Hi, I'd like you to start on our own palletizing cell: one collaborative arm on a column, with a Euro pallet on each side. We build packing equipment to order, one customer at a time, and small food and parts packers keep asking for it. Their people lift cartons all day, and there's no room for a fenced robot. I expect about 60 a year. It's a mid-priced machine: cost matters, but a cell that stands still costs the customer more. We make the arm too, so our own fitters must be able to repair it.

Pallets are EN 13698-1, 1200 x 800 x 144 mm, brought by pallet truck. Cartons are taped shut, 400 x 400 x 233 mm, up to 7 kg, some with leaky board, and stacks go to 1.8 m including the pallet. The arm should be rated 10 kg at its tool face and 1400 mm reach, with an ISO 9409-1-50-4-M6 face so customers can fit other tools. It runs two shifts in a dusty indoor hall; aim for IP54 on the arm. No cables or hoses along its outside, please, they get torn off. With both pallets in, stay within 2.3 x 2.0 m of floor, and under 300 kg without them. There's a 230 V, 16 A socket (1200 W for the arm) and air at 6 bar.

People walk right up to it. The operator works from one end, without stepping between the pallets. One person must be able to free a trapped colleague, even with the mains off. For making it, we have the usual machine shop with turning, milling, sheet work, welding and printing, and suppliers for castings, mouldings, forgings, extrusions, gears, circuit boards, rubber and coating.

The designer's answer:

**What the stacks ask of the arm**

With a plumb tool, I allow 325 mm from the wrist's pitch axis to the carton's top. The wrist then works from 144 + 233 + 325 = 702 mm up to 1800 + 325 = 2125 mm. The farthest carton centre lies 826 mm across and 510 mm along from the column, so 971 mm away. Two shifts mean that joints are sized by all-day torque, with the peak kept for starts and stops.

**1. A fixed column, with the shoulder at mid-stack**

A lifting column would allow a shorter arm, but it adds a guide, a drive and play under everything else. The middle of the wrist's range is 1413 mm, so J2 stands at 1420 and the column's top at 1060. J2 is 60 mm ahead of J1, so the far carton needs hypot(911, 718) = 1160 mm. Upper arm and forearm span 721 + 662 = 1383 mm. A fixed column is enough.

**2. Seven axes, because the arm stands between two walls of cartons**

The stacks' inner faces are only 226 mm from J1, and they rise past the shoulder. With six axes, a tool position leaves only a few elbow positions, and some of those lie in a stack. A roll axis in the upper arm (J3) swings the elbow aside while the carton stays still.

**3. Three drive sizes for seven joints**

Each joint is a cartridge with frameless motor, strain wave gear, crossed roller bearing, brake, encoders and servo board. A fitter changes one as a unit. Planetary gears would have backlash at the end of a long arm.

| | Gear | All day / peak, N m |
|---|---|---|
| J1, J2 | size 32, 120:1 | 281 / 459 |
| J3, J4 | size 25, 100:1 | 121 / 204 |
| J5 to J7 | size 17, 100:1 | 31 / 70 |

- J2, arm level and fully stretched, with estimated link masses: (4 x 0.36 + 7.5 x 0.72 + 2.8 x 1.05 + 14.2 x 1.38) x 9.81 = 288 N m. That is slightly over the all-day figure. At the worst pallet place I estimate 216 N m, still to be tested.
- J4, forearm level: (2.8 x 0.33 + 14.2 x 0.66) x 9.81 = 101 N m.
- J5, tool plumb: 11.5 x 9.81 x 0.112 = 13 N m.
- J2's brake holds 4.5 x 121 = 544 N m at the joint, before losses.

Countersunk screws hold each seam, and radial dowels clock it. If the dowels took the peak torque alone, the worst case is the medium drive: 204 / 0.052 / 2 = 1960 N on a 5 mm pin, or about 155 MPa in shear, since its 3 mm extraction thread runs through the seam.

**4. Cables and air through the joints**

Every rotor is hollow, and a guide tube turns inside it with the output. The narrowest bore is 9.3 mm and passes a 4 mm harness beside a 4 mm air tube. This rules out a vacuum pump in the base, whose hose would be far thicker. The air goes to an ejector on the tool instead.

The 48 V bus runs from stud to stud as far as J4, whose board feeds the wrist through a fuse. Cable and air tube part under the foot, at a connector and a union that are reached through a covered hand hole in the column.

**5. A foam pad for leaky cartons**

Forks need gaps between cartons, and a few large cups lose the load when one leaks. I use a 296 x 150 mm foam pad with 40 holes of 17 mm, each behind a 0.5 mm restrictor that passes under 2 l/min when open. The ejector moves 50 l/min at 0.4 bar, so 25 holes may be open. The other 15 hold 15 x 227 mm2 x 0.04 N/mm2 = 136 N against a carton's 69 N. That is barely twice its weight at rest, too little for starts and stops.

So the controller keeps a carton to 2 m/s2 in any direction and to 0.6 m/s, which an emergency stop takes away in 0.3 s at the same rate. With an estimated friction of 0.5 between foam and board, the worst direction adds 2 x hypot(1, 1 / 0.5) = 4.5 m/s2 to gravity, and twice the load is 2 x 7 x (9.81 + 4.5) = 200 N. That takes 23 holes, which hold 209 N; the other 17 leak 34 l/min at most. The vacuum switch is set on a test plate that covers just 23 holes, and the arm refuses a carton that stays short of that vacuum. This costs cycle time, for which the brief sets no figure.

A pressure-sensing flange above the gripper stops the arm when the tool is pushed. With a carton held, that stop too takes up to 0.3 s, in which the tool runs on by 0.6 x 0.3 / 2 = 0.09 m. Flange and gripper come to about 3 kg, which leaves 7 kg for the carton. To get there, the gripper's 9.53 mm body plate has a pocket 8 mm deep round its vacuum channels.

**6. A plinth that guides the pallets and is anchored**

The plinth is 450 mm wide and stands 1 mm from each pallet; a cross beam at the far end is the stop. Four sensors report the pallets.

Where an uneven floor leaves the beam hanging, the cell's weight resists tipping over the plinth's edge with 228 x 9.81 x 0.225 = 503 N m, and J2 can put in 459 N m. That is too close. Ballast would use up the mass limit, so four floor anchors hold the plinth.

The column is 152.4 mm square tube with a 6.35 mm wall. At J2's peak, the section through the hand hole sees 459,000 / 100,000 = 4.6 MPa. Room for a hand and the connections inside sets its size, rather than strength.

**7. Controls at the operator's end, and a way to free someone**

The cabinet stands on the plinth's near end. The controller sits in a drawer with 450 mm of travel, so it is serviced from the front. The air inlet on the plinth's front has the shut-off in it, a lockable sleeve that also vents the cell; on the cabinet's back wall it would be between the pallets. The emergency stop and the sensing flange open two separate channels, and either one cuts the gate drivers' supply and the brakes' current.

On the console's back are an axis selector and the socket of a hold-to-run pedal, which stands on the cabinet's roof. A button there would be up to 1.4 m from the far cartons, and would take one of the helper's hands. Over the roof, down to the floor and round a pallet to its far end, the lead needs 0.2 + 0.9 + 0.9 + 1.2 = 3.2 m, so it is 5 m long. A battery unit opens the chosen brake while the pedal is held, and the joint's board closes it again above 10 degrees a second.

**Making, at 60 cells a year**

- Six arm housings: sand cast A356, walls 4.5 mm, draft 1.1 degrees, treated to T6, then seats milled. Four have hollow necks that step sideways, which would be mostly chips from solid. One core forms each inside.
- Drive cases, hubs and carriers: turned 7075, with seats that must run true cut in one chucking where possible. Rotor shafts: 42CrMo4, with ground seats and flats.
- Link tubes, foot, tool flange, adapter and post: turned 6061.
- Plinth, column and plates: S235, laser cut, bent or sawn, then welded and painted. Cabinet: 1.9 mm DC01.
- Hood: vacuum formed ABS, since one male tool suits 60 a year.
- Bought: motors, gear sets, bearings, brakes, seals, encoder discs, controller, ejector, valve block, sensing flange, slides and switches.

**Assembly and service**

1. Build each drive from rotor, output and case. Pick the shim that nips the roller bearing, then fit the brake, and the board between its two encoder discs.
2. Weld and coat the base, column and cabinet. Fit the cabinet's electrics, bolt column and cabinet to the base, then fit the drawer and plug in the pedal.
3. Build J1 into the foot on the bench, bolt the foot to the column, and plug in through the hand hole.
4. Work outward link by link, screws before dowels, threading the tested harnesses.
5. Fit sensing flange, adapter, bracket and gripper. Anchor the cell, set the vacuum switch on its test plate, and test stops, brake release and vacuum.

For service, barrel covers have levering notches, and the seam dowels have extraction threads.

**Check against the brief**

- Stacks to 1.8 m: reach met, 1160 of 1383 mm. The program draws eight layers, 2008 mm high, which need 1290 mm. Elbow paths beside full stacks: to be tested.
- 7 kg cartons: held with twice the load on the move by calculation, 209 of 200 N. The foam's friction, the worst board and a mains failure, where the brakes alone stop the arm, are to be tested. If the worst board is refused, finer restrictors must cut the leak of each open hole. With about 3 kg of tool there is no margin to the arm's 10 kg, so weigh the first gripper.
- 1400 mm reach: met, 60 + 1383 = 1443 mm from J1 to the wrist.
- 10 kg at full reach: missed as an all-day load. J2 needs 288 of 281 N m, and with the tool pointing outward the joints run up to about 8 % over by estimate. The peak ratings cover short moves.
- Tool face: met, four M6 on a 50 mm circle, a 31.5 mm recess and a 6 mm dowel hole, as ISO 9409-1-50-4-M6 asks.
- Floor: met, 2052 x 1833 of 2300 x 2000 mm.
- Mass: met by estimate, 228 of 300 kg; weigh the first cell.
- Supply: met, the arm's controller takes 1200 W. The 24 V supply, 108 W out, comes on top and fits the 16 A socket, which gives 230 x 16 = 3680 W.
- Air: to be tested. I expect 4.5 bar at the ejector after the thin tube.
- Nothing along the arm's outside: met; short leads show at the tool.
- IP54 and two-shift life: to be tested. J2's 216 and J4's 101 N m lie above their gears' nominal 178 and 87 N m, so the life of these gears also has to be worked out, from the average load and speed.
- Contact forces without a fence: missed, since the arm feels a push only at its tool, and with a carton runs on by up to 0.09 m after it.
- Freeing a person: missed wherever J2 must be lifted. 216 / 0.91 = 237 N is too much for one hand, and nothing shows yet that one person can lift it with both. Elsewhere to be tested; the pedal reaches the far cartons, but each change of axis means a walk back to the console.
- Operator's end: met for the controls, the drawer and the air shut-off. The filter regulator on the cabinet's back wall is set and drained with a pallet out.
- Pallet fit: met, with 1 mm to plinth and beam; the other two sides are free, so a pallet's tolerance goes outward.
- Repair by our fitters: met in layout; the time is to be tested.
- Cost: not costed. Parts and hours have to be priced at 60 a year before release, the seven drives first.

Weak spots: the leads and air tube twist with J7 over a short length near the tool, up to a full turn each way, and the sensing flange's lead has only about 0.15 m for it. A twist test must show that they last; if they don't, J7's range has to be cut. Also, some sheet edges that the mill can't reach need breaking by hand.

**To do next**

None of this is in the model below yet; all three hold up its release.

1. Test whether one person can lift the arm at J2 with both hands, against the gear's friction too. If not, a spring or other help for that joint has to be worked out.
2. The flange feels only the tool, so limit every joint's force and speed through two channels, at values from the contact tests; this may slow the cell. The speed must also suit the way that the tool runs on after a push, since a carton allows no harder stop. How each joint senses its force twice has to be worked out.
3. Ask the buyer whether 10 kg at full reach must last all day; J2 then needs a larger gear and motor, with more weight and cost.

design.py (build123d, millimetres) builds the pieces and their assembly, and ends with product, the parts list, where each made piece names the folder of its shop programs. Part 1 of 4:

FILE: design.py
"""Two-pallet palletizing cell: a seven-axis collaborative arm (1400 mm, 10 kg) on a fixed column, with a vacuum area gripper."""
from collections import defaultdict
from functools import cache
from math import acos, atan2, copysign, cos, degrees, hypot, radians, sin, tan
from types import SimpleNamespace

from build123d import *


# ---------------------------------------------------------------- axes and links
MOUNT_Z = 1060  # the column's top face
J1_Z = 1300  # seam between foot and shoulder
J2_Z = 1420
J2_AHEAD = 60  # of J1
UPPER_ARM, UPPER_BACK, UPPER_SIDE = 720, 75, 110  # J2 to J4; the J3 axis behind and beside the shoulder
J4_AHEAD = 45  # of J3
FOREARM, FORE_BACK, FORE_SIDE = 660, 55, 100  # J4 to J6; the J5 axis behind and beside the elbow
WRIST_SIDE = 112  # J5 axis to J7 axis
PITCH_SEAM = 64  # seams of J2 and J4, from the middle of their housings
WRIST_SEAM = 62  # seams of J6 and J7
J3_SEAM, J5_SEAM = 235, 158  # short of the elbow, of the wrist
FLANGE_Z = 98  # J6 axis to the tool face
POSE = (-77.5, 15, 84.5, 72.7)  # J1 to J4 from the arm straight up; the wrist follows from a plumb gripper

# ---------------------------------------------------------------- fits
SLIP = 0.04  # off a spigot that is pushed into its bore
CENTRE = 0.02  # play of the pilots and seats that centre a gear: 0.01 off the axis at most
SHIM_T = 0.5  # between carrier and output bearing; picked to stand 0.01 proud, so that it nips the ring while hub and carrier close face to face
PRESS = 0.01  # on the seat of a bearing's inner ring
BOND = 0.05  # play of a bonded seat
PIN_PLAY = 0.2  # of a seam's dowel in the link's wall: it takes up the error of two drill jigs, and retaining compound fills it
LEAD = 0.5  # lead-in chamfer
RELIEF = 2.5  # width of a thread's relief groove
SUNK = 0.4  # countersunk heads below a round face
CLEAR = {3: 3.4, 4: 4.5, 5: 5.5, 6: 6.6, 8: 9, 10: 11, 12: 13.5}
PITCH = {2: 0.4, 3: 0.5, 4: 0.7, 5: 0.8, 6: 1, 8: 1.25, 10: 1.5, 12: 1.75}

# ---------------------------------------------------------------- the three drive sizes
# Every screw of the arm and the tool is set with sealing threadlocker, and so are the screw rings; the seams between housings get flange sealant.
# The cap screws are class 12.9, and carry the gears' peak torque by friction. At each seam, radial dowels clock the link and take that torque in shear, beside the screws.
GEAR_YIELD = 0.75  # of a strain wave gear under load
PLATE_T = 8  # motor end plate
PLATE_SCREWS, PLATE_SCREW_Z = (30, 150, 270), 4.5
BRAKE_T, BRAKE_FOOT = 14, 3
STANDOFF, STANDOFF_ANGLES = 18, (60, 180, 300)
BOARD_T = 1.6
POLE_T, DISC_T, READ_GAP = 4.6, 1.2, 1.4  # the motor's pole ring with its hub; a magnetised disc; from disc to board: a sensor of 0.9 and 0.5 of air
RING_HUB_T, MOUTH_R = 3.6, 2  # the output pole ring's hub; the rounded mouths at both ends of a guide tube
BUSH_LIP, BUSH_PLAY, BUSH_GRIP = 0.8, 0.06, 0.08  # the bush in the board, in which the guide tube runs; the play is what is left once it is pressed in
SEAT_RUN, SEAT_TAPER = 1.5, 0.5  # a guide tube's turned ends run on so far past carrier and bush, and then rise to the drawn tube
TAIL_FLAT, LAND_FLAT = 0.6, 0.4  # depth of the rotor shaft's flats, for brake disc and wave generator
SPANNER_W, SPANNER_SLOTS = 6.35, 6  # slots in the screw rings
WAVE_T = 0.6  # wave spring, as fitted
PILOT_T = 1.5  # depth of the pilots that centre circular spline and flexspline
LEAD_HOLE, LEAD_PITCH = 6, 7.5  # bushed holes for the motor leads through the end plate
SINK_W, SINK_IN, SINK_T, SINK_LAP = 44, 18, 3.5, 9  # the heat sink behind a large board's bridge: width, inner edge, thickness of floor and saddle, lap on the case
GAP_PAD_T, GAP_PAD_FITTED, GAP_PAD_L = 3.5, 3, 35
GAP_PADS = {"Inner gap pad": (SINK_IN, 4), "Outer gap pad": (30, 11)}  # inner edge and width; behind the high switches' vias, and behind the low switches' copper


def drive_size(**given):
    """A drive lies along z, with its output towards +z and the seam at z = 0. Adds the stations along it."""
    d = SimpleNamespace(**given)
    d.z_lip = -d.flange - 0.5
    d.z_bearing = d.z_lip - d.seal_w - 0.5
    d.z_carrier = d.z_bearing - d.crb_w
    d.z_spline = d.z_carrier - d.carrier_t
    d.z_teeth = d.z_spline - d.spline_w
    d.z_boss = d.z_teeth - d.cup
    d.z_wall = d.z_boss - d.wall_t
    d.z_stack = d.z_wall - 1 - (d.winding - d.stack) / 2
    d.z_plate = d.z_wall - 2 - d.winding
    d.z_end = d.z_plate - PLATE_T
    d.z_board = d.z_end - BRAKE_FOOT - STANDOFF
    d.z_sink = d.z_board + GAP_PAD_FITTED
    d.z_pole = d.z_board + READ_GAP
    d.z_tail = d.z_pole + DISC_T  # end of the rotor shaft
    d.z_disc = d.z_board - BOARD_T - READ_GAP - DISC_T  # back of the output pole ring
    d.z_tube = d.z_disc - RING_HUB_T + 0.3
    d.z_front = d.z_spline + PILOT_T + d.ball_w  # nose of the rotor shaft
    d.z_rear = d.z_end + 1.5  # seat of the rear ball bearing
    d.z_nose = d.z_carrier + 7  # the guide tube's shoulder in the carrier
    d.z_collar = d.flange - d.band
    d.z_screws = -d.band - d.spigot / 2 - 1
    d.seat = d.spigot + 6  # length of the case's fit in its housing
    d.shell = d.motor / 2 + 3.5  # radius of the case round the stator
    d.sinks = [d.board.plugs["motor"]] if d.board is BIG_BOARD else []  # the angle of its heat sink, if it has one
    d.angles = [360 * (k + 0.5) / d.screws for k in range(d.screws)]
    d.rated = min(d.lasting, int(d.torque * (d.ratio + 1) * GEAR_YIELD))  # what motor and gear both bear all day
    return d


# plugs: the angles at which leads end on a board, by where they come from; plug_h: the height of a mated plug, or of a stud with its lugs and nut; SOCKET_H: of the bare socket or stud
SOCKET_H, TOOL_PLUG_H, STUD_PITCH = 9.5, 6.5, 11.8
STUD_PINS, STUD_PIN_ROOM = 5.9, 2.5  # the square of a stud's four pins, and the hole that clears one
BIG_BOARD = SimpleNamespace(name="Large board", od=88, flat=36, bore=18, pcd=62, ring=34, track=13.5, plug_r=30, motor_r=35, brake_r=31, plug_h=11, motor_h=11, plugs=dict(gap=258, tube=222, motor=120, brake=25))
SMALL_BOARD = SimpleNamespace(name="Small board", od=64, flat=26, bore=13.5, pcd=43, ring=30, track=11.25, plug_r=25, motor_r=26, brake_r=23, tool_r=26.5, plug_h=16, motor_h=17.5,
                              plugs=dict(gap=276, tube=325, motor=120, brake=25, tool=252))
# The gears' data: nominal at 2000 rpm, lasting (the limit for the average load) and peak; the motors' torque is that for all day. N m.
# leads: the holes in the end plate, and lead_d what passes each: one phase in 4 or 2.5 mm2, or all three of a small motor in 0.5 mm2.
LARGE = drive_size(
    name="Large", size=32, ratio=120, nominal=178, lasting=281, peak=459, speed=163, od=136, fit=126, band=28, flange=3, spigot=16, rim=8, thread=128,
    m=5, screws=10, screw_l=10, grub_l=6, pin=6, pin_l=10, pin_deep=5.5, pins=(108, 180, 252), crb_d=80, crb_od=120, crb_w=16, neck=94, seal_od=104, seal_w=4, well=72, web=8, hub_pcd=60, hub_m=6, hub_l=16, nose=46,
    carrier_t=9.5, spline_od=110, spline_w=14, spline_pcd=100, spline_l=22, pilot=88, cup=24, boss=58, boss_bore=28, boss_pcd=45, boss_t=8, boss_m=8, boss_l=16,
    wall_t=8, shaft=25, bore=21, tube=15.875, tube_t=1, tube_seat=15.6, ball="6805", ball_od=37, ball_w=7, ball_mid=28.8, lip_od=34, lip_w=4,
    motor=100, stack=20, winding=32, gap=75, drum=62, torque=3.2, leads=3, lead_d=3.2, brake=90, hold=4.5, coil=11, board=BIG_BOARD, cover=33, cover_r=28, rear=76,
    grams=dict(spline=445, flex=178, wave=230, outer=402, inner=298, ball=22, shim=7.5, stator=640, rotor=236, brake=480, disc=45))
MEDIUM = drive_size(
    name="Medium", size=25, ratio=100, nominal=87, lasting=140, peak=204, speed=225, od=112, fit=104, band=25, flange=2.5, spigot=14, rim=8.5, thread=100,
    m=4, screws=8, screw_l=10, grub_l=6, pin=5, pin_l=10, pin_deep=6.5, pins=(135, 225), crb_d=60, crb_od=90, crb_w=13, neck=70, seal_od=80, seal_w=4, well=54, web=6, hub_pcd=44, hub_m=5, hub_l=12, nose=34,
    carrier_t=8, spline_od=85, spline_w=10, spline_pcd=75, spline_l=16, pilot=68, cup=22, boss=44, boss_bore=20, boss_pcd=33, boss_t=5, boss_m=6, boss_l=12,
    wall_t=7, shaft=17, bore=14, tube=12.7, tube_t=1, tube_seat=12.4, ball="6803", ball_od=26, ball_w=5, ball_mid=19.9, lip_od=24, lip_w=3,
    motor=70, stack=23, winding=33, gap=51, drum=40, torque=1.6, leads=3, lead_d=2.6, brake=69, hold=2, coil=8, board=BIG_BOARD, cover=38, cover_r=32, rear=61,
    grams=dict(spline=210, flex=84, wave=110, outer=173, inner=127, ball=8, shim=4, stator=334, rotor=143, brake=270, disc=35))
SMALL = drive_size(
    name="Small", size=17, ratio=100, nominal=29, lasting=51, peak=70, speed=225, od=78, fit=70, band=21, flange=2, spigot=11, rim=5.5, thread=71,
    m=3, screws=8, screw_l=8, grub_l=3, pin=4, pin_l=6, pin_deep=3, pins=(135, 225), crb_d=40, crb_od=65, crb_w=10, neck=49, seal_od=57, seal_w=3, well=41, web=14.5, hub_pcd=34, hub_m=3, hub_l=20, nose=28,
    carrier_t=7, spline_od=60, spline_w=6.5, spline_pcd=54, spline_l=12, pilot=48, cup=20, boss=36, boss_bore=17, boss_pcd=28, boss_t=5, boss_m=4, boss_l=10,
    wall_t=5.5, shaft=15, bore=12, tube=11.112, tube_t=0.9, tube_seat=10.9, ball="6802", ball_od=24, ball_w=5, ball_mid=17.9, lip_od=22, lip_w=3,
    motor=50, stack=14, winding=22, gap=35, drum=26, torque=0.42, leads=1, lead_d=2.5, brake=50, hold=0.6, coil=8, board=SMALL_BOARD, cover=22, cover_r=18, rear=74,
    grams=dict(spline=75, flex=30, wave=40, outer=93, inner=67, ball=7, shim=2.5, stator=112, rotor=49, brake=135, disc=18))
SPLINE_SCREWS, HUB_SCREWS, BOSS_SCREWS = 12, 12, 8

# ---------------------------------------------------------------- cast housings
# Each has a barrel along z, open towards +z, and a neck along +x. A row of the neck: x, its middle in y, half its width, its height above and below z = 0.
# clock and neck_clock: how far the drive in the barrel and that in the neck are turned; skip: the drive's screws that lie under the neck.
CAST_WALL, DRAFT = 4.5, 1.1
COVER_SPIGOT, COVER_WALL, COVER_SCREWS, COVER_SCREW_Z = 14, 2.5, (100, 180, 260), 5
PRY_W, PRY_DEEP, PRY_ANGLES = 9.525, 2, (90, 270)  # notches at a cover's seam, for levering it off its O-ring
TUBE_LAP, LAP_PLAY = 24, 0.1  # a root's spigot in its tube, bonded with epoxy and screwed
ELBOW_SEAM, SEAM_W, SEAM_DEEP = 121, 3, 0.8  # the ring where the elbow's bend meets its straight neck; cast in as a groove
TUBE_RING, TUBE_RING_W, TUBE_RING_DEEP, TUBE_RING_EDGE = 22, 2, 0.5, 0.3  # the second ring at each link tube's root, from its seam; turned in as a groove
FORE_OD, FORE_FIT = 95, 87  # the forearm at its root
SHOULDER = SimpleNamespace(
    drive=LARGE, front=PITCH_SEAM - LARGE.band, rear=LARGE.rear, closed=0, end=J2_Z - J1_Z, y=J2_AHEAD, next=LARGE, takes="hub", clock=36, neck_clock=0, skip=(0, 1),
    rows=[(-20, 0, 48, 24, 40), (0, 3, 58, 28, 48), (30, 20, 62, 29, 54), (57, 39.5, 64, 31.5, 58), (77, 53.5, 66.5, 50, 64.5), (90, 58.8, 67.7, 64.5, 67.3), (102, J2_AHEAD, 68, 68, 68)])
UPPER_ROOT = SimpleNamespace(
    drive=LARGE, front=UPPER_SIDE - PITCH_SEAM, rear=55, closed=30, end=150, y=UPPER_BACK, next=MEDIUM, takes="tube", fit=MEDIUM.fit, clock=0, skip=(0, 1),
    rows=[(-20, 0, 48, 28, 34), (0, 5, 60, 34, 44), (40, 22, 70, 40, 52), (75, 47, 61, 44, 55), (105, 69, 57, 53, 56), (130, UPPER_BACK, 56, 56, 56)])
ELBOW = SimpleNamespace(
    drive=MEDIUM, front=PITCH_SEAM - MEDIUM.band, rear=MEDIUM.rear, closed=0, end=J3_SEAM - MEDIUM.band, y=-J4_AHEAD, next=MEDIUM, takes="case", clock=-45, neck_clock=0, skip=(0, 7),
    rows=[(-15, 0, 40, 26, 32), (0, -2, 49, 30, 39), (30, -8, 54, 34, 44), (55, -21, 55, 37, 47), (80, -38, 56, 50, 54), (102, -J4_AHEAD, 56, 56, 56)])
FORE_ROOT = SimpleNamespace(
    drive=MEDIUM, front=FORE_SIDE - PITCH_SEAM, rear=52, closed=32, end=115, y=-FORE_BACK, next=MEDIUM, takes="tube", fit=FORE_FIT, clock=0, skip=(6, 7),
    rows=[(-15, 0, 38, 22, 30), (0, -2, 47, 26, 39), (30, -12, 53, 31, 45), (58, -32, 50, 34, 47), (82, -50, 48, 44, 47.5), (100, -FORE_BACK, FORE_OD / 2, FORE_OD / 2, FORE_OD / 2)])
# J5's drive is turned so that its tall plugs stand beside J6's round case.
WRIST = SimpleNamespace(drive=SMALL, front=WRIST_SEAM - SMALL.band, rear=SMALL.rear, closed=0, end=J5_SEAM - SMALL.band, y=0, next=SMALL, takes="case", clock=0, neck_clock=45, skip=(0, 7), rows=[])
HAND = SimpleNamespace(drive=SMALL, front=WRIST_SEAM - SMALL.band, rear=SMALL.rear, closed=0, end=WRIST_SIDE - WRIST_SEAM, y=0, next=SMALL, takes="hub", clock=0, neck_clock=0, skip=(0, 7), rows=[])

# ---------------------------------------------------------------- foot, tubes and tool flange
FOOT_SQUARE, FOOT_PLATE_T, FOOT_BOLTS, FOOT_BORE = 160, 12.7, 132, 120
FOOT_OD, FOOT_FLARE, FOOT_PCD, FOOT_SCREWS = 150, 110, 135, 8
FOOT_H = J1_Z - LARGE.band - MOUNT_Z - FOOT_PLATE_T
FOOT_DOWELS = [(42, 72), (-42, -72)]
FOOT_SLOT = (8, 6 + SLIP)  # for the second dowel; it points at the first, and takes up the error of their distance
FOOT_SOCKET = (-70, 16)  # angle and height of the service socket
ARM_PLUG_X, ARM_AIR_X, ARM_PLUG_L = 22, -26, 70  # the arm's connector and air union, under the foot plate
UPPER_TUBE = UPPER_ARM - J3_SEAM - UPPER_ROOT.end
FORE_TUBE = FOREARM - J5_SEAM - FORE_ROOT.end
UPPER_BORE, FORE_BORE = 101.6, 69  # as drawn by the tube mill
TOOL_FLANGE = FLANGE_Z - WRIST_SEAM
ISO_OD, ISO_PCD, ISO_RECESS, ISO_DOWEL = 63, 50, 31.5, 6  # ISO 9409-1-50-4-M6
ISO_ANGLES = (45, 135, 225, 315)
DIAMOND_SHANK, DIAMOND_HEAD, DIAMOND_LAND, DIAMOND_PLAY = 7, 6, 1, 0.02  # the pins that clock the tool beside its spigots: lengths, width of the lands, play across them
LOWER_TURN = -22.5  # the pattern of the safety flange's lower face, which lies between the upper one's counterbores
TOOL_SOCKET = (180, 17)  # angle and distance from the seam

# ---------------------------------------------------------------- gripper, with z up from the foam's face
TOOL_H = 227
SAFETY_OD, SAFETY_H = 130, 73
ADAPTER_T, BRACKET_T, TOOL_BORE = 15, 9.53, 14
CABLE_SEAL_D, CABLE_SEAL_T, CABLE_SEAL_PITCH = 20, 8, 5.5  # in the adapter, it shuts the arm's bore round the valve's lead and the air tube
CABLE_SEAL_SEAT, CABLE_SEAL_Z = CABLE_SEAL_D - 0.3, ADAPTER_T - 1  # bore and floor of its seat: it is pressed in, and the safety flange squeezes it by an eighth
CABLE_SEAL_TOP = TOOL_FLANGE + SAFETY_H + ADAPTER_T - CABLE_SEAL_Z - CABLE_SEAL_T  # from J7's seam
VALVE_LEAD_D = 4  # as thick as the air tube
POST_X, POST_OD, POST_PCD = -50, 28, 18
POST_HEAD, POST_FLARE = 44, 12  # it widens under the bracket
POST_PINS, POST_PIN_L = [(10, 4), (-10, 3)], 12  # x and diameter of the dowels at each end of the post, which let it go on one way only
BRACKET_BORE = 20  # centres the bracket on the adapter
PAD_L, PAD_W, PAD_R, PAD_T = 296, 150, 50, 20
SUCTION_T, GASKET_T, BODY_T = 3.04, 1, 9.53
GASKET_GAP = 0.8  # washers in the gasket stop the plate when the rubber is squeezed by a fifth
BODY_L, BODY_W, BODY_R = 330, 184, 67
BODY_Z = PAD_T + SUCTION_T + GASKET_GAP
DECK_Z = BODY_Z + BODY_T
POST_H = TOOL_H - SAFETY_H - ADAPTER_T - BRACKET_T - DECK_Z
CHANNEL_W, CHANNEL_DEEP = 19.05, 7  # vacuum channels
POCKET_DEEP, POCKET_RIM, POCKET_R = 8, 3, 8  # a pocket runs round the channels, under the hood, and lightens the tool
POCKET_CORE, POCKET_BOSS = (273, 123, 36.5), 10  # what it leaves standing round the channels and round each screw
CHANNELS = [(-50, 100), (-25, 125), (0, 125), (25, 125), (50, 100)]  # y and half length
CUP_PITCH, CUP_D, NOZZLE_D = 25, 17, 0.5  # a restrictor over each hole of the foam: an open one leaks under 2 l/min
CUP_WEB = 5  # the least foam between a suction hole and the hole under the post
NOZZLE_MOUTH = (2, 1.4)  # counterdrilled from the foam's side: diameter and depth
SUCTION_SCREWS = [(x, y) for x in (-90, 0, 90) for y in (-68, 68)] + [(x, y) for x in (-140, 140) for y in (-14, 14)]
EJECTOR_X, EJECTOR_SCREWS = 50, [(50, 26), (50, -26)]
EJECTOR, EJECTOR_FEED = (120, 40, 50), (-48, 20)  # its body, and its air port along it and above the deck; it keeps 0.4 bar with 26 of the 40 holes open
VALVE_X, VALVE_SCREWS = -100, [(-100, 13), (-100, -13)]
VALVE_PORT = 6  # from the channels to the vacuum switch and the release valve
AIR_X, PLUG_X = -88, -110
HOOD_T = 1.6
HOOD_ROWS = [(0, -156, 156, 80), (17, -151, 153, 77), (32, -128, 148, 72), (43, -84, 142, 67), (54, -38, 135, 61), (66, -9, 121, 51), (74, 9, 102, 37), (77, 22, 86, 25)]  # height, both ends, half width
HOOD_SCREWS = [(x, y) for x in (-70, 70) for y in (-85.5, 85.5)]

# ---------------------------------------------------------------- station
PALLET_L, PALLET_W, PALLET_H, PALLET_X, PALLET_Y = 1200, 800, 144, 626, -110  # EN 13698-1
CARTON, CARTON_H, LAYERS = 400, 233, 8
PLINTH_W, PLINTH_H, PLINTH_T, PLINTH_R = 450, 195, 4.76, 6
PLINTH_Y0, PLINTH_Y1 = -1200, PALLET_Y + PALLET_L / 2 + 1
BEAM_L, BEAM_W, BEAM_H, BEAM_T = 990, 101.6, 203.2, 4.76
RIB_Y, RIB_T, RIB_W, RIB_L = 130, 19.05, 70, 424
SOLE_T, SOLE_W, SOLE_Y = 9.53, 120, (-500, 330)
ANCHOR_X, ANCHOR_WAY = 170, 40  # the floor anchors are drilled and tightened through plugged holes in the plinth's top
SENSOR_Y, SENSOR_Z = (PALLET_Y - 530, PALLET_Y + 530), 60
SENSOR_WELL, SENSOR_PLATE = 32, 50  # the sensors lie sunk, where a pallet can't strike them
COLUMN, COLUMN_T, COLUMN_BASE_T, TOP_PLATE, TOP_PLATE_T = 152.4, 6.35, 12.7, 184, 19.05
COLUMN_BASE = (432, 330)
COLUMN_H = MOUNT_Z - TOP_PLATE_T - PLINTH_H - COLUMN_BASE_T
COLUMN_BOLTS = [(x, y) for x in (-198, 198) for y in (-RIB_Y, RIB_Y)]
GUSSET = (80, 200, 6.35)
HAND_HOLE, HAND_HOLE_R, HAND_HOLE_Z = (90, 170), 20, 925  # in the column's far wall, for the arm's connector and air union
HAND_COVER_LAP, HAND_COVER_T = 16, 3.04
HAND_COVER_SCREWS = [(side * (HAND_HOLE[0] + HAND_COVER_LAP) / 2, up * HAND_HOLE[1] / 2) for side in (-1, 1) for up in (-1, 0, 1)]
TOP_HOLE = 116  # room for fingers round the connector's nut
ARM_CABLE_D, FEED_D, COLUMN_CLIP_Z = 9, 6, 860  # cable and air tube are clipped across from the hand hole, so that neither falls when it is undone
CABLE_HOLE, DUCT_Y, AIR_DUCT_Y = 60, -680, -560  # the air tubes rise behind the cabinet
PLINTH_EARTH = (-130, DUCT_Y)
SHEET, SHEET_R = 1.9, 2.5
CABINET_W, CABINET_Y0, CABINET_Y1, ROOF_Z, CHEEK_Z = 364, -1190, -630, 885, 900
INSIDE_W = CABINET_W - 2 * SHEET
APRON_Y, APRON_Z0, APRON_Z1, DESK_SLOPE, BACK_Y = -1150, 664, 815, 30, -645
BACK_Z0 = PLINTH_H + 5
DESK_Y = APRON_Y + (ROOF_Z - APRON_Z1) / tan(radians(DESK_SLOPE))
CABINET_SCREWS = [(x, y) for x in (-164, 164) for y in (CABINET_Y0 + 90, CABINET_Y1 - 90)]
CLINCH = {4: (7.9, 2, 5.4), 6: (11, 4, 8.7)}  # self-clinching nuts: body, height, shank
HATCH, HATCH_AT, HATCH_LAP = (190, 350), (140, 675), 18  # in the left cheek, for breaker and terminals
HATCH_SCREWS = [(HATCH_AT[0] + side * (HATCH[0] + HATCH_LAP) / 2, HATCH_AT[1] + z) for side in (-1, 1) for z in (-165, 0, 165)]
BAR_D, BAR_Y, BAR_Z = 25.4, -1174, 685
HANGER_Y, HANGER_Z = -960, 740  # a second bar, inside, carries the drawer's cable loops
CONSOLE_W, CONSOLE_Y, CONSOLE_D, CONSOLE_Z, CONSOLE_SLOPE = 200, -900, 115, 969, 25
BUTTONS = [(x, s) for s in (48, 90) for x in (-61, 61)]  # across, and up the slope
STOP_AT, PANEL_HOLE = (0, 58), 22.3
RELEASE_X, RELEASE_Z = 30, 920  # axis selector and pedal socket of the brake release, on the console's back
PEDAL_AT = (95, -713)  # the hold-to-run pedal stands on the cabinet's roof, behind the console
LAMP_X, LAMP_Y, LAMP_D, LAMP_STEM, LAMP_LENS = 136, -800, 38, 227, 56
DOUBLER_W, DOUBLER_T = 70, 4.76  # under each signal post
CRADLE_T, CRADLE_R = 4.76, 7.5
CRADLE_SCREWS = [(-70, 70), (70, 70)]
FRONT_Z0, FRONT_Z1, FRONT_W = 204, 661, 356
FRONT_RETURN = 25  # its sides are folded back
LOCK_X, LOCK_Z, HANDLE_Z, HANDLE_L = 135, 637, 415, 256
DRAWER_SOCKETS = [(-82, 490), (-28, 505)]
DRAWER_LAMPS = [(-79, z) for z in (617, 635, 653)] + [(73, 653)]
DRAWER_VENTS = [(102, z, 46) for z in (478, 495, 512)] + [(8, z, 76) for z in (578, 596)]  # x, z, length
SLIDE_T, SLIDE_H, SLIDE_L, SLIDE_Z, SLIDE_TRAVEL = 12.7, 45, 450, 290, 450
SLIDE_BACK = 12  # the slides' middle, behind the cabinet's
SLIDE_Y = (CABINET_Y0 + CABINET_Y1) / 2
SLIDE_SCREWS = (-150, 150)
TRAY_W, TRAY_Z0, TRAY_Z1, TRAY_Y1 = INSIDE_W - 2 * SLIDE_T, 225, 330, -715
CONTROLLER, CONTROLLER_Y = (300, 340, 200), -945
TRAY_EARTH = (-130, -735)
CONTROLLER_SCREWS = [(x, CONTROLLER_Y + y) for x in (-120, 120) for y in (-140, 140)]
SUPPLY_AT, RAIL_AT, FAN_AT, SOUNDER_AT, EARTH_AT = (85, 760), (-75, 760), (20, 470), (135, 470), (-140, 680)  # x and z on the back wall
RAIL_L, SIGNAL_AT, SIGNAL_RAIL_L, SIGNAL_ROW = 130, (40, 610), 230, 188  # the mains have the upper rail; the 24 V and stop circuits have their own, with 36 terminals
RELEASE_UNIT, RELEASE_AT = (110, 100, 45), (105, 340)  # the brake release's battery, on the back wall
REGULATOR_AT = (-115, 420)  # outside on the back wall, away from the electrics
CLIP_AT, CLIP_REACH = (-55, 320), 15  # holds the mains lead clear of the drawer
OVAL, OVAL_Z, PLINTH_TABS = (136, 84), 88, [(-62, 146), (62, 146)]  # the mains and air panel of the plinth, and its two carton sensor sockets
INLET_X, PLINTH_SOCKET_HOLE = 30, 16.5
PLINTH_VENT = (-96, 22, 6)  # beside the panel: x, length and height

LOW, HIGH = (Align.CENTER, Align.CENTER, Align.MIN), (Align.CENTER, Align.CENTER, Align.MAX)


# ================================================================ sketches and features that many pieces share
def outline(points, plane=Plane.XZ):
    """A face through (u, v) corners. A third number breaks that corner: a chamfer if positive, a radius if negative."""
    edges, ends = [], []
    for k, p in enumerate(points):
        a, b, c = (Vector(*q[:2]) for q in (points[k - 1], p, points[(k + 1) % len(points)]))
        u, v, size = (a - b).normalized(), (c - b).normalized(), p[2] if len(p) > 2 else 0
        half = radians(u.get_angle(v)) / 2
        back = size if size >= 0 else -size / tan(half)
        ends.append((b + u * back, b + v * back))
        if size > 0:
            edges.append(Edge.make_line(*ends[-1]))
        elif size < 0:
            edges.append(Edge.make_three_point_arc(ends[-1][0], b + (u + v).normalized() * (size - size / sin(half)), ends[-1][1]))
    edges += [Edge.make_line(p[1], q[0]) for p, q in zip(ends, ends[1:] + ends[:1]) if (p[1] - q[0]).length > 1e-6]
    return plane * Face(Wire.combine(edges)[0])


def folded(points, t, r, plane):
    """The section of a sheet whose outside runs through points, with the metal to its right, and inner bend radius r."""
    ways = [(Vector(*q) - Vector(*p)).normalized() for p, q in zip(points, points[1:])]
    outside, inside = [], []
    for p, u, v in zip(points, ways[:1] + ways, ways + ways[-1:]):
        turn, shift = u.cross(v).Z, Vector(u.Y + v.Y, -u.X - v.X) * (t / (1 + u.dot(v)))
        radii = (0, 0) if abs(turn) < 1e-9 else (r + t, r) if turn < 0 else (r, r + t)
        outside.append((*p, -radii[0]))
        inside.append((p[0] + shift.X, p[1] + shift.Y, -radii[1]))
    return outline(outside + inside[::-1], plane)


def turned(points):
    revolve(outline(points), Axis.Z)


def groove(d0, d1, z0, z1):
    revolve(outline([(d0 / 2, z0), (d1 / 2, z0), (d1 / 2, z1), (d0 / 2, z1)]), Axis.Z, mode=Mode.SUBTRACT)


def circle_of(pcd, angles, z=0, up=True):
    """Places on a bolt circle, at these angles or at so many even steps, looking up or down."""
    angles = [360 * k / angles for k in range(angles)] if isinstance(angles, int) else angles
    return [Rot(0, 0, a) * Pos(pcd / 2, 0, z) * Rot(0 if up else 180, 0, 0) for a in angles]


def radial(r, z, angles):
    """Places on a round face, looking outward."""
    return [Rot(0, 0, a) * Pos(r, 0, z) * Rot(0, 90, 0) for a in angles]


def facing(point, normal):
    return Location(Plane(point, z_dir=normal))


def holes(places, d, depth, sunk=0, blind=False):
    """Holes down from each place; with sunk, the 90 degree seat of an ISO 10642 screw of that size. A blind one ends in the drill's point."""
    head, rise = 1.12 * sunk, 0.14 * sunk  # the cone runs on above the head, where the wall curves up
    mouth = [(0, 3), (head + rise, 3), (head + rise, rise), (d / 2, d / 2 - head)] if sunk else [(0, 0), (d / 2, 0)]
    tool = Solid.revolve(outline(mouth + [(d / 2, -depth), (0, -depth - 0.3 * d * blind)]), 360, Axis.Z)
    with Locations(*places):
        add(tool, mode=Mode.SUBTRACT)


def pin_holes(places, d):
    """Through a link's wall, for the dowels of a drive."""
    if places:
        holes([at * Pos(0, 0, 1) for at in places], d.pin + PIN_PLAY, 8)


def tapped(places, m, depth):
    """Blind threads, with the tap drill three pitches deeper."""
    holes(places, m - PITCH[m], depth + 3 * PITCH[m], blind=True)
    holes(places, m, depth)


def smooth(rows, count):
    """Rows at even steps of the first number, on curves that pass through the given rows and never overshoot them."""
    rates = [[(v - u) / (b[0] - a[0]) for u, v in zip(a, b)] for a, b in zip(rows, rows[1:])]
    slopes = [rates[0], *([2 * p * q / (p + q) if p * q > 0 else 0 for p, q in zip(a, b)] for a, b in zip(rates, rates[1:])), rates[-1]]
    out = []
    for i in range(count):
        x = rows[0][0] + (rows[-1][0] - rows[0][0]) * i / (count - 1)
        k = max(j for j in range(len(rows) - 1) if rows[j][0] <= x + 1e-9)
        h = rows[k + 1][0] - rows[k][0]
        t = (x - rows[k][0]) / h
        out.append([(1 + 2 * t) * (1 - t) ** 2 * a + t * (1 - t) ** 2 * h * p + t * t * (3 - 2 * t) * b + t * t * (t - 1) * h * q for a, b, p, q in zip(rows[k], rows[k + 1], slopes[k], slopes[k + 1])])
    return out


# ================================================================ standard parts
def make_screw(kind, m, length):
    with BuildPart() as screw:
        shank = [(0, -length), (m / 2, -length, 0.1 * m)]
        top, key = {"ISO4762": (m, 0.8 * m), "ISO7380": (0.55 * m, 0.62 * m), "ISO10642": (0, 0.62 * m), "ISO4017": (0.625 * m, 0), "ISO4026": (0, 0.5 * m)}[kind]
        if kind == "ISO4762":
            r = {3: 2.75, 4: 3.5, 5: 4.25, 6: 5, 8: 6.5, 10: 8}[m]
            turned(shank + [(m / 2, 0), (r, 0), (r, top, 0.08 * m), (0, top)])
        elif kind == "ISO7380":
            r = 5.25 if m == 6 else 0.95 * m
            turned(shank + [(m / 2, 0), (r, 0), (r, 0.08 * m), (0.78 * r, 0.34 * m), (0.45 * m, top), (0, top)])
        elif kind == "ISO10642":
            turned(shank + [(m / 2, -0.62 * m), (1.12 * m, 0), (0, 0)])
        else:
            turned(shank + [(m / 2, 0), (0, 0)])
        with BuildSketch(Plane.XY.offset(top)):
            RegularPolygon((key or 1.5 * m) / 2, 6, major_radius=False)
        extrude(amount=-(0.55 * top or 0.4 * m) if key else -top, mode=Mode.SUBTRACT if key else Mode.ADD)
    return screw.part


def make_ring(bore, od, t, edge=0):
    """A washer, seal, spring or plain ring, standing on z = 0."""
    with BuildPart() as ring:
        turned([(bore / 2, 0), (od / 2, 0, edge), (od / 2, t, edge), (bore / 2, t)])
    return ring.part


def make_nut(m, flats, t):
    with BuildPart() as nut:
        with BuildSketch():
            RegularPolygon(flats / 2, 6, major_radius=False)
            Circle(m / 2, mode=Mode.SUBTRACT)
        extrude(amount=t)
    return nut.part


def make_clinch_nut(m, body, t, shank):
    with BuildPart() as nut:
        turned([(m / 2, -0.9), (shank / 2, -0.9), (shank / 2, 0), (body / 2, 0), (body / 2, t), (m / 2, t)])
    return nut.part


def make_pin(d, length):
    with BuildPart() as pin:
        turned([(0, 0), (d / 2, 0, 0.6), (d / 2, length, 0.6), (0, length)])
    return pin.part


def make_pull_dowel(d, length):
    """ISO 8735's form, standing on z = 0; its thread takes a puller. It is ground to p6, a press fit in a reamed H7 hole."""
    r = (d + 0.02) / 2
    with BuildPart() as pin:
        turned([(0, 0), (r, 0, 0.6), (r, length, 0.2), (0, length)])
        holes([Pos(0, 0, length)], {4: 2.5, 5: 3, 6: 4}[d], length / 2, blind=True)
    return pin.part


def make_diamond_pin(d):
    """Its shank, below z = 0, is ground to p6, a press fit in a reamed H7 hole. Its head bears only on two lands, along y, and is relieved along x, which points at the spigot."""
    r, shank = (d - DIAMOND_PLAY) / 2, (d + 2 * PRESS) / 2
    tip = r + DIAMOND_LAND / 2 / tan(radians(30))
    waist = tip * tan(radians(30))
    with BuildPart() as pin:
        turned([(0, 0), (r, 0), (r, DIAMOND_HEAD, 0.6), (0, DIAMOND_HEAD)])
        with BuildSketch():
            Polygon((waist, 0), (0, tip), (-waist, 0), (0, -tip), align=None)
        extrude(amount=DIAMOND_HEAD, mode=Mode.INTERSECT)
        turned([(0, -DIAMOND_SHANK), (shank, -DIAMOND_SHANK, 0.6), (shank, 0), (0, 0)])
    return pin.part


def make_o_ring(bore, cord):
    with BuildPart() as ring:
        Torus((bore + cord) / 2, cord / 2)
    return ring.part


def make_lip_seal(bore, od, w):
    """Its lip and its open side, which must face the grease, are at z = 0."""
    with BuildPart() as seal:
        turned([(bore / 2, 0), (bore / 2 + 0.8, 0), (bore / 2 + 1.6, w - 1), (od / 2 - 1, w - 1), (od / 2 - 1, 0), (od / 2, 0), (od / 2, w), (bore / 2 + 0.8, w), (bore / 2, 1)])
    return seal.part


def make_gap_pad(inner, width):
    """A strip across x, which is punched where the pins of the three motor studs come through the board."""
    with BuildPart() as pad:
        with BuildSketch():
            with Locations((inner, 0)):
                Rectangle(width, GAP_PAD_L, align=(Align.MIN, Align.CENTER))
            with Locations(*[(BIG_BOARD.motor_r, k * STUD_PITCH) for k in (-1, 0, 1)]), GridLocations(STUD_PINS, STUD_PINS, 2, 2):
                Circle(STUD_PIN_ROOM / 2, mode=Mode.SUBTRACT)
        extrude(amount=-GAP_PAD_T)
    return pad.part


def make_standoff():
    with BuildPart() as post:
        with BuildSketch():
            RegularPolygon(2.5, 6, major_radius=False)
        extrude(amount=STANDOFF)
        Cylinder(1.5, 8, align=HIGH)
        holes([Pos(0, 0, STANDOFF)], 3, 7)
    return post.part


def make_panel_part(head, m, body, length, bore=0):
    """A switch, lamp, socket or gland for a round hole: its head's outline above z = 0, then a thread, then its body."""
    with BuildPart() as part:
        turned([(bore / 2, -length), (body / 2, -length), (body / 2, -12), (m / 2, -12), (m / 2, 0), *head, (bore / 2, head[-1][1])])
    return part.part


# ================================================================ a drive's made pieces
def case_profile(d):
    gear, shell, cup = d.spline_od / 2 + 0.7, d.shell, max(d.pilot / 2, d.motor / 2 - 3)
    z_heads, z_seat = d.z_teeth - d.m - 1, -d.band - d.seat
    z_slim, race, boss, throat = z_heads - (gear - cup), (d.crb_od + CENTRE) / 2, (d.boss + CENTRE) / 2, d.lip_od / 2 - 1
    outside = [(d.thread / 2, d.z_bearing - 0.3, 0.8), (d.thread / 2, d.z_collar), (d.od / 2, d.z_collar, 0.3), (d.od / 2, -d.band, 0.3), ((d.fit - SLIP) / 2, -d.band),
               ((d.fit - SLIP) / 2, z_seat, LEAD), (gear + 3, z_seat), (gear + 3, min(z_heads - 1.5, z_seat - 1)), (shell, min(z_heads - 1.5, z_seat - 1) - (gear + 3 - shell)), (shell, d.z_end, LEAD)]
    inside = [(d.motor / 2 + 0.5, d.z_end, LEAD), (d.motor / 2 + 0.5, d.z_plate), ((d.motor + BOND) / 2, d.z_plate), ((d.motor + BOND) / 2, d.z_stack), (d.motor / 2 - 1.2, d.z_stack), (d.motor / 2 - 1.2, d.z_wall),
              (d.lip_od / 2, d.z_wall, 0.3), (d.lip_od / 2, d.z_wall + d.lip_w), (throat, d.z_wall + d.lip_w), (throat, d.z_boss), (boss, d.z_boss), (boss, d.z_boss + PILOT_T, 0.3),
              (cup, d.z_boss + PILOT_T), (cup, z_slim), (gear, z_heads), (gear, d.z_carrier), (race, d.z_carrier), (race, d.z_bearing - 0.3, LEAD)]
    return outside + inside


def case_relief(d):
    return d.thread - 1.6, d.z_collar, d.z_collar + RELIEF


def plate_screws(d):
    return radial(d.shell - SUNK, d.z_end + PLATE_SCREW_Z, PLATE_SCREWS)


def sink_screws(d, r):
    return radial(r, d.z_end + PLATE_SCREW_Z, d.sinks)


def case_pins(d):
    return radial(d.fit / 2, d.z_screws, d.pins)


def make_case(d):
    """Holds the output bearing in front, the flexspline on its middle wall and the stator behind. The dowels' holes are blind: their floor stops the dowel, and keeps chips from the gear."""
    with BuildPart() as case:
        turned(case_profile(d))
        root, z0, z1 = case_relief(d)
        groove(root, d.od, z0, z1)
        holes(circle_of(d.boss_pcd, BOSS_SCREWS, d.z_boss), d.boss_m, d.wall_t)
        holes(radial(d.fit / 2, d.z_screws, d.angles), d.m, (d.fit - d.spline_od) / 2 + 1)
        holes(case_pins(d), d.pin, d.pin_deep)
        holes(plate_screws(d), CLEAR[3], 4, sunk=3)
        if d.sinks:
            holes(sink_screws(d, d.shell), CLEAR[3], 4)
    return case.part


def ring_profile(d):
    z = d.z_collar + 0.5
    return [(d.seal_od / 2, d.z_lip, 0.3), (d.od / 2, d.z_lip, LEAD), (d.od / 2, z, LEAD), (d.thread / 2, z), (d.thread / 2, d.z_bearing), (d.seal_od / 2, d.z_bearing, 0.3)]


def ring_relief(d):
    return d.thread + 0.4, d.z_bearing - RELIEF, d.z_bearing


def spanner_slots(d):
    """The radius at which the slots' round ends are centred, and their depth from the ring's front."""
    return d.od / 2 - 2, d.seal_w - 1


def make_screw_ring(d):
    """The band at each joint: it clamps the output bearing's outer ring and holds the lip seal.
    A split spanner with six noses tightens it, to 290, 160 or 55 N m, while a fixture holds the case by its dowel holes."""
    with BuildPart() as ring:
        turned(ring_profile(d))
        root, z0, z1 = ring_relief(d)
        groove(d.thread - 1, root, z0, z1)
        r, deep = spanner_slots(d)
        with BuildSketch(Plane.XY.offset(d.z_lip)):
            with PolarLocations(r + SPANNER_W / 2, SPANNER_SLOTS):
                SlotCenterToCenter(SPANNER_W, SPANNER_W)
        extrude(amount=-deep, mode=Mode.SUBTRACT)
    return ring.part


def hub_profile(d):
    r, web = (d.fit - SLIP) / 2, d.z_carrier + d.web
    return [(d.fit / 2 - d.rim, d.spigot, LEAD), (r, d.spigot, LEAD), (r, 0), (d.od / 2, 0, 0.3), (d.od / 2, -d.flange, 0.3), (d.neck / 2, -d.flange), (d.neck / 2, d.z_bearing, LEAD),
            ((d.crb_d + PRESS) / 2, d.z_bearing), ((d.crb_d + PRESS) / 2, d.z_carrier, LEAD), (d.nose / 2, d.z_carrier, 0.3), (d.nose / 2, web), (d.well / 2, web), (d.well / 2, d.flange, LEAD), (d.fit / 2 - d.rim, d.flange)]


def hub_screw_z(d):
    return d.spigot / 2 + 0.5


def hub_pins(d):
    return radial(d.fit / 2, hub_screw_z(d), d.pins)


def make_hub(d):
    """The output: the next link goes over its spigot. The roller bearing is pressed onto its journal, and the carrier is screwed flat against the journal's end."""
    with BuildPart() as hub:
        turned(hub_profile(d))
        holes(circle_of(d.hub_pcd, HUB_SCREWS, d.z_carrier + d.web), CLEAR[d.hub_m], d.web)
        holes(radial(d.fit / 2, hub_screw_z(d), d.angles), d.m, d.rim + 1)
        holes(hub_pins(d), d.pin, d.pin_deep)
    return hub.part


def ball_seat(d):
    """The outer rings slide in their seats, so that the wave spring presses the two bearings together."""
    return (d.ball_od + CENTRE) / 2


def tube_bore(d):
    return d.tube / 2 - d.tube_t


def carrier_profile(d):
    nose, floor, seat, top = (d.nose - CENTRE) / 2, d.z_spline + PILOT_T, d.z_front + WAVE_T, d.z_nose + MOUTH_R + 0.5
    tube, shim, pilot = (d.tube_seat + BOND) / 2, d.crb_d / 2 - 0.1, (d.pilot + CENTRE) / 2
    return [(tube, d.z_nose), (tube_bore(d), d.z_nose), (tube_bore(d), top, -MOUTH_R), (nose, top, LEAD), (nose, d.z_carrier), (shim, d.z_carrier), (shim, d.z_carrier - SHIM_T), (d.spline_od / 2, d.z_carrier - SHIM_T, 0.3),
            (d.spline_od / 2, d.z_spline, 0.3), (pilot, d.z_spline, 0.3), (pilot, floor), (ball_seat(d), floor, LEAD), (ball_seat(d), seat), (tube, seat, 0.3)]


def make_carrier(d):
    """Carries the circular spline, the front ball bearing and the guide tube. A step centres the shim, by which it holds the output bearing's inner ring."""
    with BuildPart() as carrier:
        turned(carrier_profile(d))
        holes(circle_of(d.spline_pcd, SPLINE_SCREWS, d.z_spline, up=False), d.m, d.carrier_t)
        holes(circle_of(d.hub_pcd, HUB_SCREWS, d.z_carrier), d.hub_m, d.carrier_t)
    return carrier.part


def end_plate_profile(d):
    r, z = d.motor / 2 + 0.5 - CENTRE / 2, d.z_rear + d.ball_w
    boss = [(ball_seat(d), z, 0.3), (d.ball_od / 2 + 3, z), (d.ball_od / 2 + 3, d.z_plate)] if z > d.z_plate else [(ball_seat(d), d.z_plate, 0.3)]
    return boss + [(r, d.z_plate, 0.2), (r, d.z_end, LEAD), (d.ball_od / 2 - 1.5, d.z_end), (d.ball_od / 2 - 1.5, d.z_rear), (ball_seat(d), d.z_rear)]


def lead_radius(d):
    return d.motor / 2 - 4.5


def lead_holes(d):
    """On the end plate's back, side by side over the board's flat."""
    return circle_of(2 * lead_radius(d), [degrees((k - (d.leads - 1) / 2) * LEAD_PITCH / lead_radius(d)) for k in range(d.leads)], d.z_end)


def plate_threads(d):
    return radial(d.motor / 2 + 0.5, d.z_end + PLATE_SCREW_Z, [*PLATE_SCREWS, *d.sinks])


def make_end_plate(d):
    with BuildPart() as plate:
        turned(end_plate_profile(d))
        holes(circle_of(d.board.pcd, STANDOFF_ANGLES, d.z_end, up=False), 3, PLATE_T)
        holes([at * Pos(0, 0, PLATE_T) for at in lead_holes(d)], LEAD_HOLE, PLATE_T)
        tapped(plate_threads(d), 3, 6.5)
    return plate.part


def sink_outline(d):
    """Its outer face, and the radius within which it passes the cover's spigot."""
    return d.shell + SINK_T, d.fit / 2 - 5


def sink_steps(d):
    """Radius and floor of its two hollows: the saddle, and the room for the brake."""
    return (d.shell, d.z_end), (d.brake / 2 + 1, d.z_sink + SINK_T)


def make_heat_sink(d):
    """Leads the bridge's 10 W past the brake into the case. It lies along x; its saddle sits on the case in thermal paste, and its ledge sets the gap to the board."""
    (face, r), top = sink_outline(d), d.z_end + SINK_LAP
    with BuildPart() as sink:
        with BuildSketch(Plane.XY.offset(d.z_sink)):
            with Locations((SINK_IN, 0)):
                Rectangle(face - SINK_IN, SINK_W, align=(Align.MIN, Align.CENTER))
            Circle(r, mode=Mode.INTERSECT)
        extrude(amount=top - d.z_sink)
        for hollow, z in sink_steps(d):
            holes([Pos(0, 0, top)], 2 * hollow, top - z)
        holes(radial(face, d.z_end + PLATE_SCREW_Z, [0]), CLEAR[3], SINK_T + 1)
    return sink.part


def shaft_profile(d):
    seat, land, drum, z, nose = (d.shaft + PRESS) / 2, d.shaft / 2 + 0.5, (d.drum - 0.03) / 2, d.z_rear + d.ball_w, d.z_front - d.ball_w
    return [(d.bore / 2, d.z_front), (seat, d.z_front, 0.3), (seat, nose), (land, nose, 0.2), (land, d.z_stack + 1.5), (d.drum / 2 + 0.7, d.z_stack + 1.5), (d.drum / 2 + 0.7, d.z_stack),
            (drum, d.z_stack), (drum, d.z_stack - d.stack, LEAD), (d.shaft / 2 + 1.2, d.z_stack - d.stack), (d.shaft / 2 + 1.2, z), (seat, z), (seat, d.z_tail, 0.3), (d.bore / 2, d.z_tail)]


def shaft_flats(d):
    """The pairs of flats that drive the wave generator and the brake disc: the width across them, their shoulder and their open end.
    They are ground to h6, and the flats in both bores are ordered to H8; more play would be backlash."""
    return (d.shaft + 1 - 2 * LAND_FLAT, d.z_teeth, d.z_front), (d.shaft - 2 * TAIL_FLAT, d.z_end - 3, d.z_tail)


def double_d(diameter, across, z0, z1):
    """A bore with two flats."""
    with BuildSketch(Plane.XY.offset(z0)) as bore:
        Circle(diameter / 2)
        Rectangle(across, diameter + 1, mode=Mode.INTERSECT)
    extrude(bore.sketch, z1 - z0, mode=Mode.SUBTRACT)


def make_rotor_shaft(d):
    with BuildPart() as shaft:
        turned(shaft_profile(d))
        for across, z0, z1 in shaft_flats(d):
            with Locations(*circle_of(across + 4, 2, (z0 + z1) / 2)):
                Box(4, d.shaft, abs(z1 - z0), mode=Mode.SUBTRACT)
    return shaft.part


def tube_seats(d):
    """The turned lengths of a guide tube: in the carrier, and in bush and ring hub."""
    return d.z_nose - d.z_front - WAVE_T + SEAT_RUN, d.z_board + BUSH_LIP - d.z_tube + SEAT_RUN


def guide_tube_profile(d):
    (front, rear), r, seat = tube_seats(d), d.tube / 2, d.tube_seat / 2
    return [(tube_bore(d), d.z_nose), (seat, d.z_nose, 0.3), (seat, d.z_nose - front), (r, d.z_nose - front - SEAT_TAPER),
            (r, d.z_tube + rear + SEAT_TAPER), (seat, d.z_tube + rear), (seat, d.z_tube, 0.3), (tube_bore(d), d.z_tube)]

def make_guide_tube(d):
    """Turns with the output, keeps the cables off the rotor and brings the output's angle back to the board. Both ends are turned to h6; the far one runs in the board's bush."""
    with BuildPart() as tube:
        turned(guide_tube_profile(d))
    return tube.part


def bush_profile(d):
    """As turned: pressing it in closes its bore by as much as it grips. Its lip lies between the board and the output pole ring, so it can't work out."""
    bore, seat, z = (d.tube_seat + BUSH_PLAY + BUSH_GRIP) / 2, (d.board.bore + BUSH_GRIP) / 2, d.z_board - BOARD_T
    return [(bore, d.z_board + BUSH_LIP, 0.2), (seat, d.z_board + BUSH_LIP, 0.3), (seat, z), (seat + 1, z), (seat + 1, z - BUSH_LIP), (bore, z - BUSH_LIP)]


def make_tube_bush(d):
    """Takes the cables' side pull, and keeps the output pole ring central over its sensor."""
    with BuildPart() as bush:
        turned(bush_profile(d))
    return bush.part


def ring_hub_radius(d):
    return d.tube_seat / 2 + 4.5


def disc_bore(d):
    return round(d.tube + 3)


def ring_hub_profile(d):
    bore, spigot, r, z = (d.tube_seat + CENTRE) / 2, (disc_bore(d) - CENTRE) / 2, ring_hub_radius(d), d.z_disc - RING_HUB_T
    return [(bore, d.z_disc + DISC_T, 0.3), (spigot, d.z_disc + DISC_T, 0.3), (spigot, d.z_disc), (r, d.z_disc, 0.2), (r, z - MOUTH_R - 0.2, LEAD), (tube_bore(d), z - MOUTH_R - 0.2, -MOUTH_R), (tube_bore(d), z), (bore, z)]


def ring_hub_screw(d, r):
    return radial(r, d.z_disc - RING_HUB_T / 2, [0])


def make_ring_hub(d):
    """Carries the output pole ring, and rounds the guide tube's mouth. It is set on a feeler gauge and held by a set screw, so that it comes off with the board."""
    with BuildPart() as hub:
        turned(ring_hub_profile(d))
        holes(ring_hub_screw(d, ring_hub_radius(d)), 2, 5)
    return hub.part


def make_board(b):
    """The servo drive: a ring round the guide tube, with a flat where the cables pass."""
    with BuildPart() as board:
        with BuildSketch():
            Circle(b.od / 2)
            with Locations((b.flat, 0)):
                Rectangle(b.od, b.od, align=(Align.MIN, Align.CENTER), mode=Mode.SUBTRACT)
            Circle(b.bore / 2, mode=Mode.SUBTRACT)
        extrude(amount=BOARD_T)
        holes(circle_of(b.pcd, STANDOFF_ANGLES, BOARD_T), 3.2, BOARD_T)
    return board.part


def cover_profile(d):
    r, fit, inner, wall = d.od / 2, d.fit / 2 - 0.05, d.fit / 2 - 4, COVER_WALL
    return [(0, d.cover), (r, d.cover, -d.cover_r), (r, 0, 0.3), (fit, 0), (fit, -COVER_SPIGOT, LEAD), (inner, -COVER_SPIGOT, LEAD), (inner, d.cover - wall, wall + 2 - d.cover_r), (0, d.cover - wall)]


def cover_groove(d):
    return d.fit - 2.4, -11.5, -9.35  # for a cord of 1.5, squeezed by a fifth


def pry_notches(d):
    return circle_of(d.fit + 1 + PRY_W, PRY_ANGLES, up=False)


def make_cover(d):
    with BuildPart() as cover:
        turned(cover_profile(d))
        root, z0, z1 = cover_groove(d)
        groove(root, d.od, z0, z1)
        holes(radial(d.fit / 2, -COVER_SCREW_Z, COVER_SCREWS), 3, 6)
        holes(pry_notches(d), PRY_W, PRY_DEEP)
    return cover.part


# ================================================================ a drive's bought pieces
def make_bearing_ring(d, outer):
    """A ring of the crossed roller bearing; the rollers are drawn as a ridge on the inner one."""
    p, h, z0, z1 = (d.crb_d + d.crb_od) / 4, 0.25 * d.crb_w, d.z_carrier, d.z_bearing
    r, side, mid = (d.crb_od / 2, p + 0.25, (z0 + z1) / 2) if outer else (d.crb_d / 2, p - 0.25, (z0 + z1) / 2)
    with BuildPart() as ring:
        turned([(r, z0, LEAD), (r, z1, LEAD), (side, z1), (side, mid + h), (side + h, mid), (side, mid - h), (side, z0)])
    return ring.part


def make_ball_ring(d, outer):
    """A ring of a sealed ball bearing, standing on z = 0; balls and seals are drawn as part of the rings."""
    r, side, edge = (d.ball_od / 2, d.ball_mid / 2 + 0.1, 0.3) if outer else (d.shaft / 2, d.ball_mid / 2, 0)
    mid, h = d.ball_w / 2, d.ball_w / 4
    with BuildPart() as ring:
        turned([(r, 0, edge), (r, d.ball_w, edge), (side, d.ball_w), (side, mid + h), (side + h, mid), (side, mid - h), (side, 0)])
    return ring.part


def make_circular_spline(d):
    r = d.size * 1.27  # the fine teeth are drawn smooth
    with BuildPart() as ring:
        turned([(r, d.z_spline + PILOT_T - 0.2), (d.pilot / 2, d.z_spline + PILOT_T - 0.2, 0.3), (d.pilot / 2, d.z_spline), (d.spline_od / 2, d.z_spline, 0.3), (d.spline_od / 2, d.z_teeth, 0.3), (r, d.z_teeth)])
        holes(circle_of(d.spline_pcd, SPLINE_SCREWS, d.z_spline), CLEAR[d.m], d.spline_w)
    return ring.part


def make_flexspline(d):
    r, z = d.size * 1.27 - 0.2, d.z_boss + PILOT_T + 1
    with BuildPart() as cup:
        turned([(d.boss_bore / 2, d.z_boss), (d.boss / 2, d.z_boss, 0.3), (d.boss / 2, z), (r - 0.3, z, -2), (r - 0.3, d.z_teeth - 1), (r, d.z_teeth), (r, d.z_spline - 0.3), (r - 0.7, d.z_spline - 0.3),
                (r - 0.7, z + 0.6, -1.5), (d.boss / 2, z + 0.6), (d.boss / 2, d.z_boss + d.boss_t), (d.boss_bore / 2, d.z_boss + d.boss_t)])
        holes(circle_of(d.boss_pcd, BOSS_SCREWS, d.z_boss + d.boss_t), CLEAR[d.boss_m], d.boss_t)
    return cup.part


def make_wave_generator(d):
    r, z, top = d.size * 1.27 - 1, d.z_spline - 0.5, d.z_spline + PILOT_T
    with BuildPart() as plug:
        turned([(0, d.z_teeth), (r, d.z_teeth, LEAD), (r, z, LEAD), (d.shaft / 2 + 1.2, z), (d.shaft / 2 + 1.2, top), (0, top)])
        double_d(d.shaft + 1 + CENTRE, shaft_flats(d)[0][0] + BOND, d.z_teeth, top)
        groove(1.6 * r, 1.85 * r, z - 1.5, z)  # between the races of its thin ball bearing
    return plug.part


def make_stator(d):
    over, r, gap = (d.winding - d.stack) / 2, d.motor / 2, d.gap / 2
    z0, z1 = d.z_stack - d.stack, d.z_stack
    with BuildPart() as stator:
        turned([(gap, z0), (gap + 1, z0), (gap + 1, z0 - over, 1), (r - 2.3, z0 - over, 1), (r - 2.3, z0), (r, z0), (r, z1), (r - 2.3, z1), (r - 2.3, z1 + over, 1), (gap + 1, z1 + over, 1), (gap + 1, z1), (gap, z1)])
    return stator.part


def pole_screw(d, r):
    return radial(r, (d.z_tail + d.z_pole + POLE_T) / 2, [0])


def make_motor_pole_ring(d):
    """Its disc lies against the shaft's end, and a set screw bears on a flat, so that it comes off when the brake is changed."""
    r, bore, top = d.board.ring / 2, (d.shaft + 2 * CENTRE) / 2, d.z_pole + POLE_T
    with BuildPart() as ring:
        turned([(d.bore / 2, d.z_pole), (r, d.z_pole), (r, top), (bore, top, 0.3), (bore, d.z_tail), (d.bore / 2, d.z_tail)])
        holes(pole_screw(d, r), 2, r - bore + 0.5)
    return ring.part


def make_brake_body(d):
    """Coil, springs, armature ring and pressure plate; notched for the standoffs that hold it and for the motor leads."""
    z, disc, hub = d.z_end - BRAKE_T, d.board.pcd / 2 - 4.5, d.shaft / 2 + 3
    with BuildPart() as body:
        turned([(hub, d.z_end), (d.brake / 2, d.z_end), (d.brake / 2, z, LEAD), (hub, z), (hub, z + 1.5), (disc, z + 1.5), (disc, z + 4), (hub, z + 4)])
        holes(circle_of(d.board.pcd, STANDOFF_ANGLES, z, up=False), CLEAR[3], BRAKE_T)
        with Locations(*circle_of(d.board.pcd + 12, STANDOFF_ANGLES, z)):
            Box(19.4, 9, BRAKE_T - BRAKE_FOOT, align=LOW, mode=Mode.SUBTRACT)
        with Locations((lead_radius(d) + 6.5, 0, z)):
            Box(20, 8 + (d.leads - 1) * LEAD_PITCH, BRAKE_T, align=LOW, mode=Mode.SUBTRACT)
    return body.part


def make_brake_disc(d):
    """It slides on the shaft's flats, and finds its own place between armature and pressure plate."""
    z, disc, hub = d.z_end - BRAKE_T, d.board.pcd / 2 - 5, d.shaft / 2 + 2.5
    with BuildPart() as part:
        turned([(0, z - 0.5), (hub, z - 0.5), (hub, z + 1.7), (disc, z + 1.7), (disc, z + 3.8), (hub, z + 3.8), (hub, z + 10.5), (0, z + 10.5)])
        double_d(d.shaft + BOND, shaft_flats(d)[1][0] + BOND, z - 0.5, z + 10.5)
    return part.part


# ================================================================ the arm's housings
def neck_rows(k, wall=0, past=0):
    """The neck's sections, outside or less a wall."""
    x, y, r = k.rows[-1][:3]
    rows = smooth(k.rows + [(k.end + past, y, r, r, r)], 29)
    out = []
    for i, row in enumerate(rows):
        a, b = rows[max(i - 1, 0)], rows[min(i + 1, len(rows) - 1)]
        less = [wall * hypot(1, (q - p) / (b[0] - a[0])) for p, q in ((a[1] - a[2], b[1] - b[2]), (a[1] + a[2], b[1] + b[2]), (a[3], b[3]), (a[4], b[4]))]
        out.append((row[0], row[1] + (less[0] - less[1]) / 2, row[2] - (less[0] + less[1]) / 2, row[3] - less[2], row[4] - less[3]))
    return out


def neck_section(x, y, half, above, below):
    turns = [radians(15 * i) for i in range(13)]
    return Wire([Edge.make_spline([(x, y + way * half * cos(t), way * high * sin(t)) for t in turns], [(0, 0, way * high * turns[1]), (0, 0, -way * high * turns[1])], parameters=list(range(13)), scale=False)
                 for way, high in ((1, above), (-1, below))])


def neck_body(k, wall=0, past=0):
    if k.rows:
        return Solid.make_loft([neck_section(*row) for row in neck_rows(k, wall, past)])
    return Solid.make_cylinder(k.next.od / 2 - wall, k.end + past, Plane.YZ)
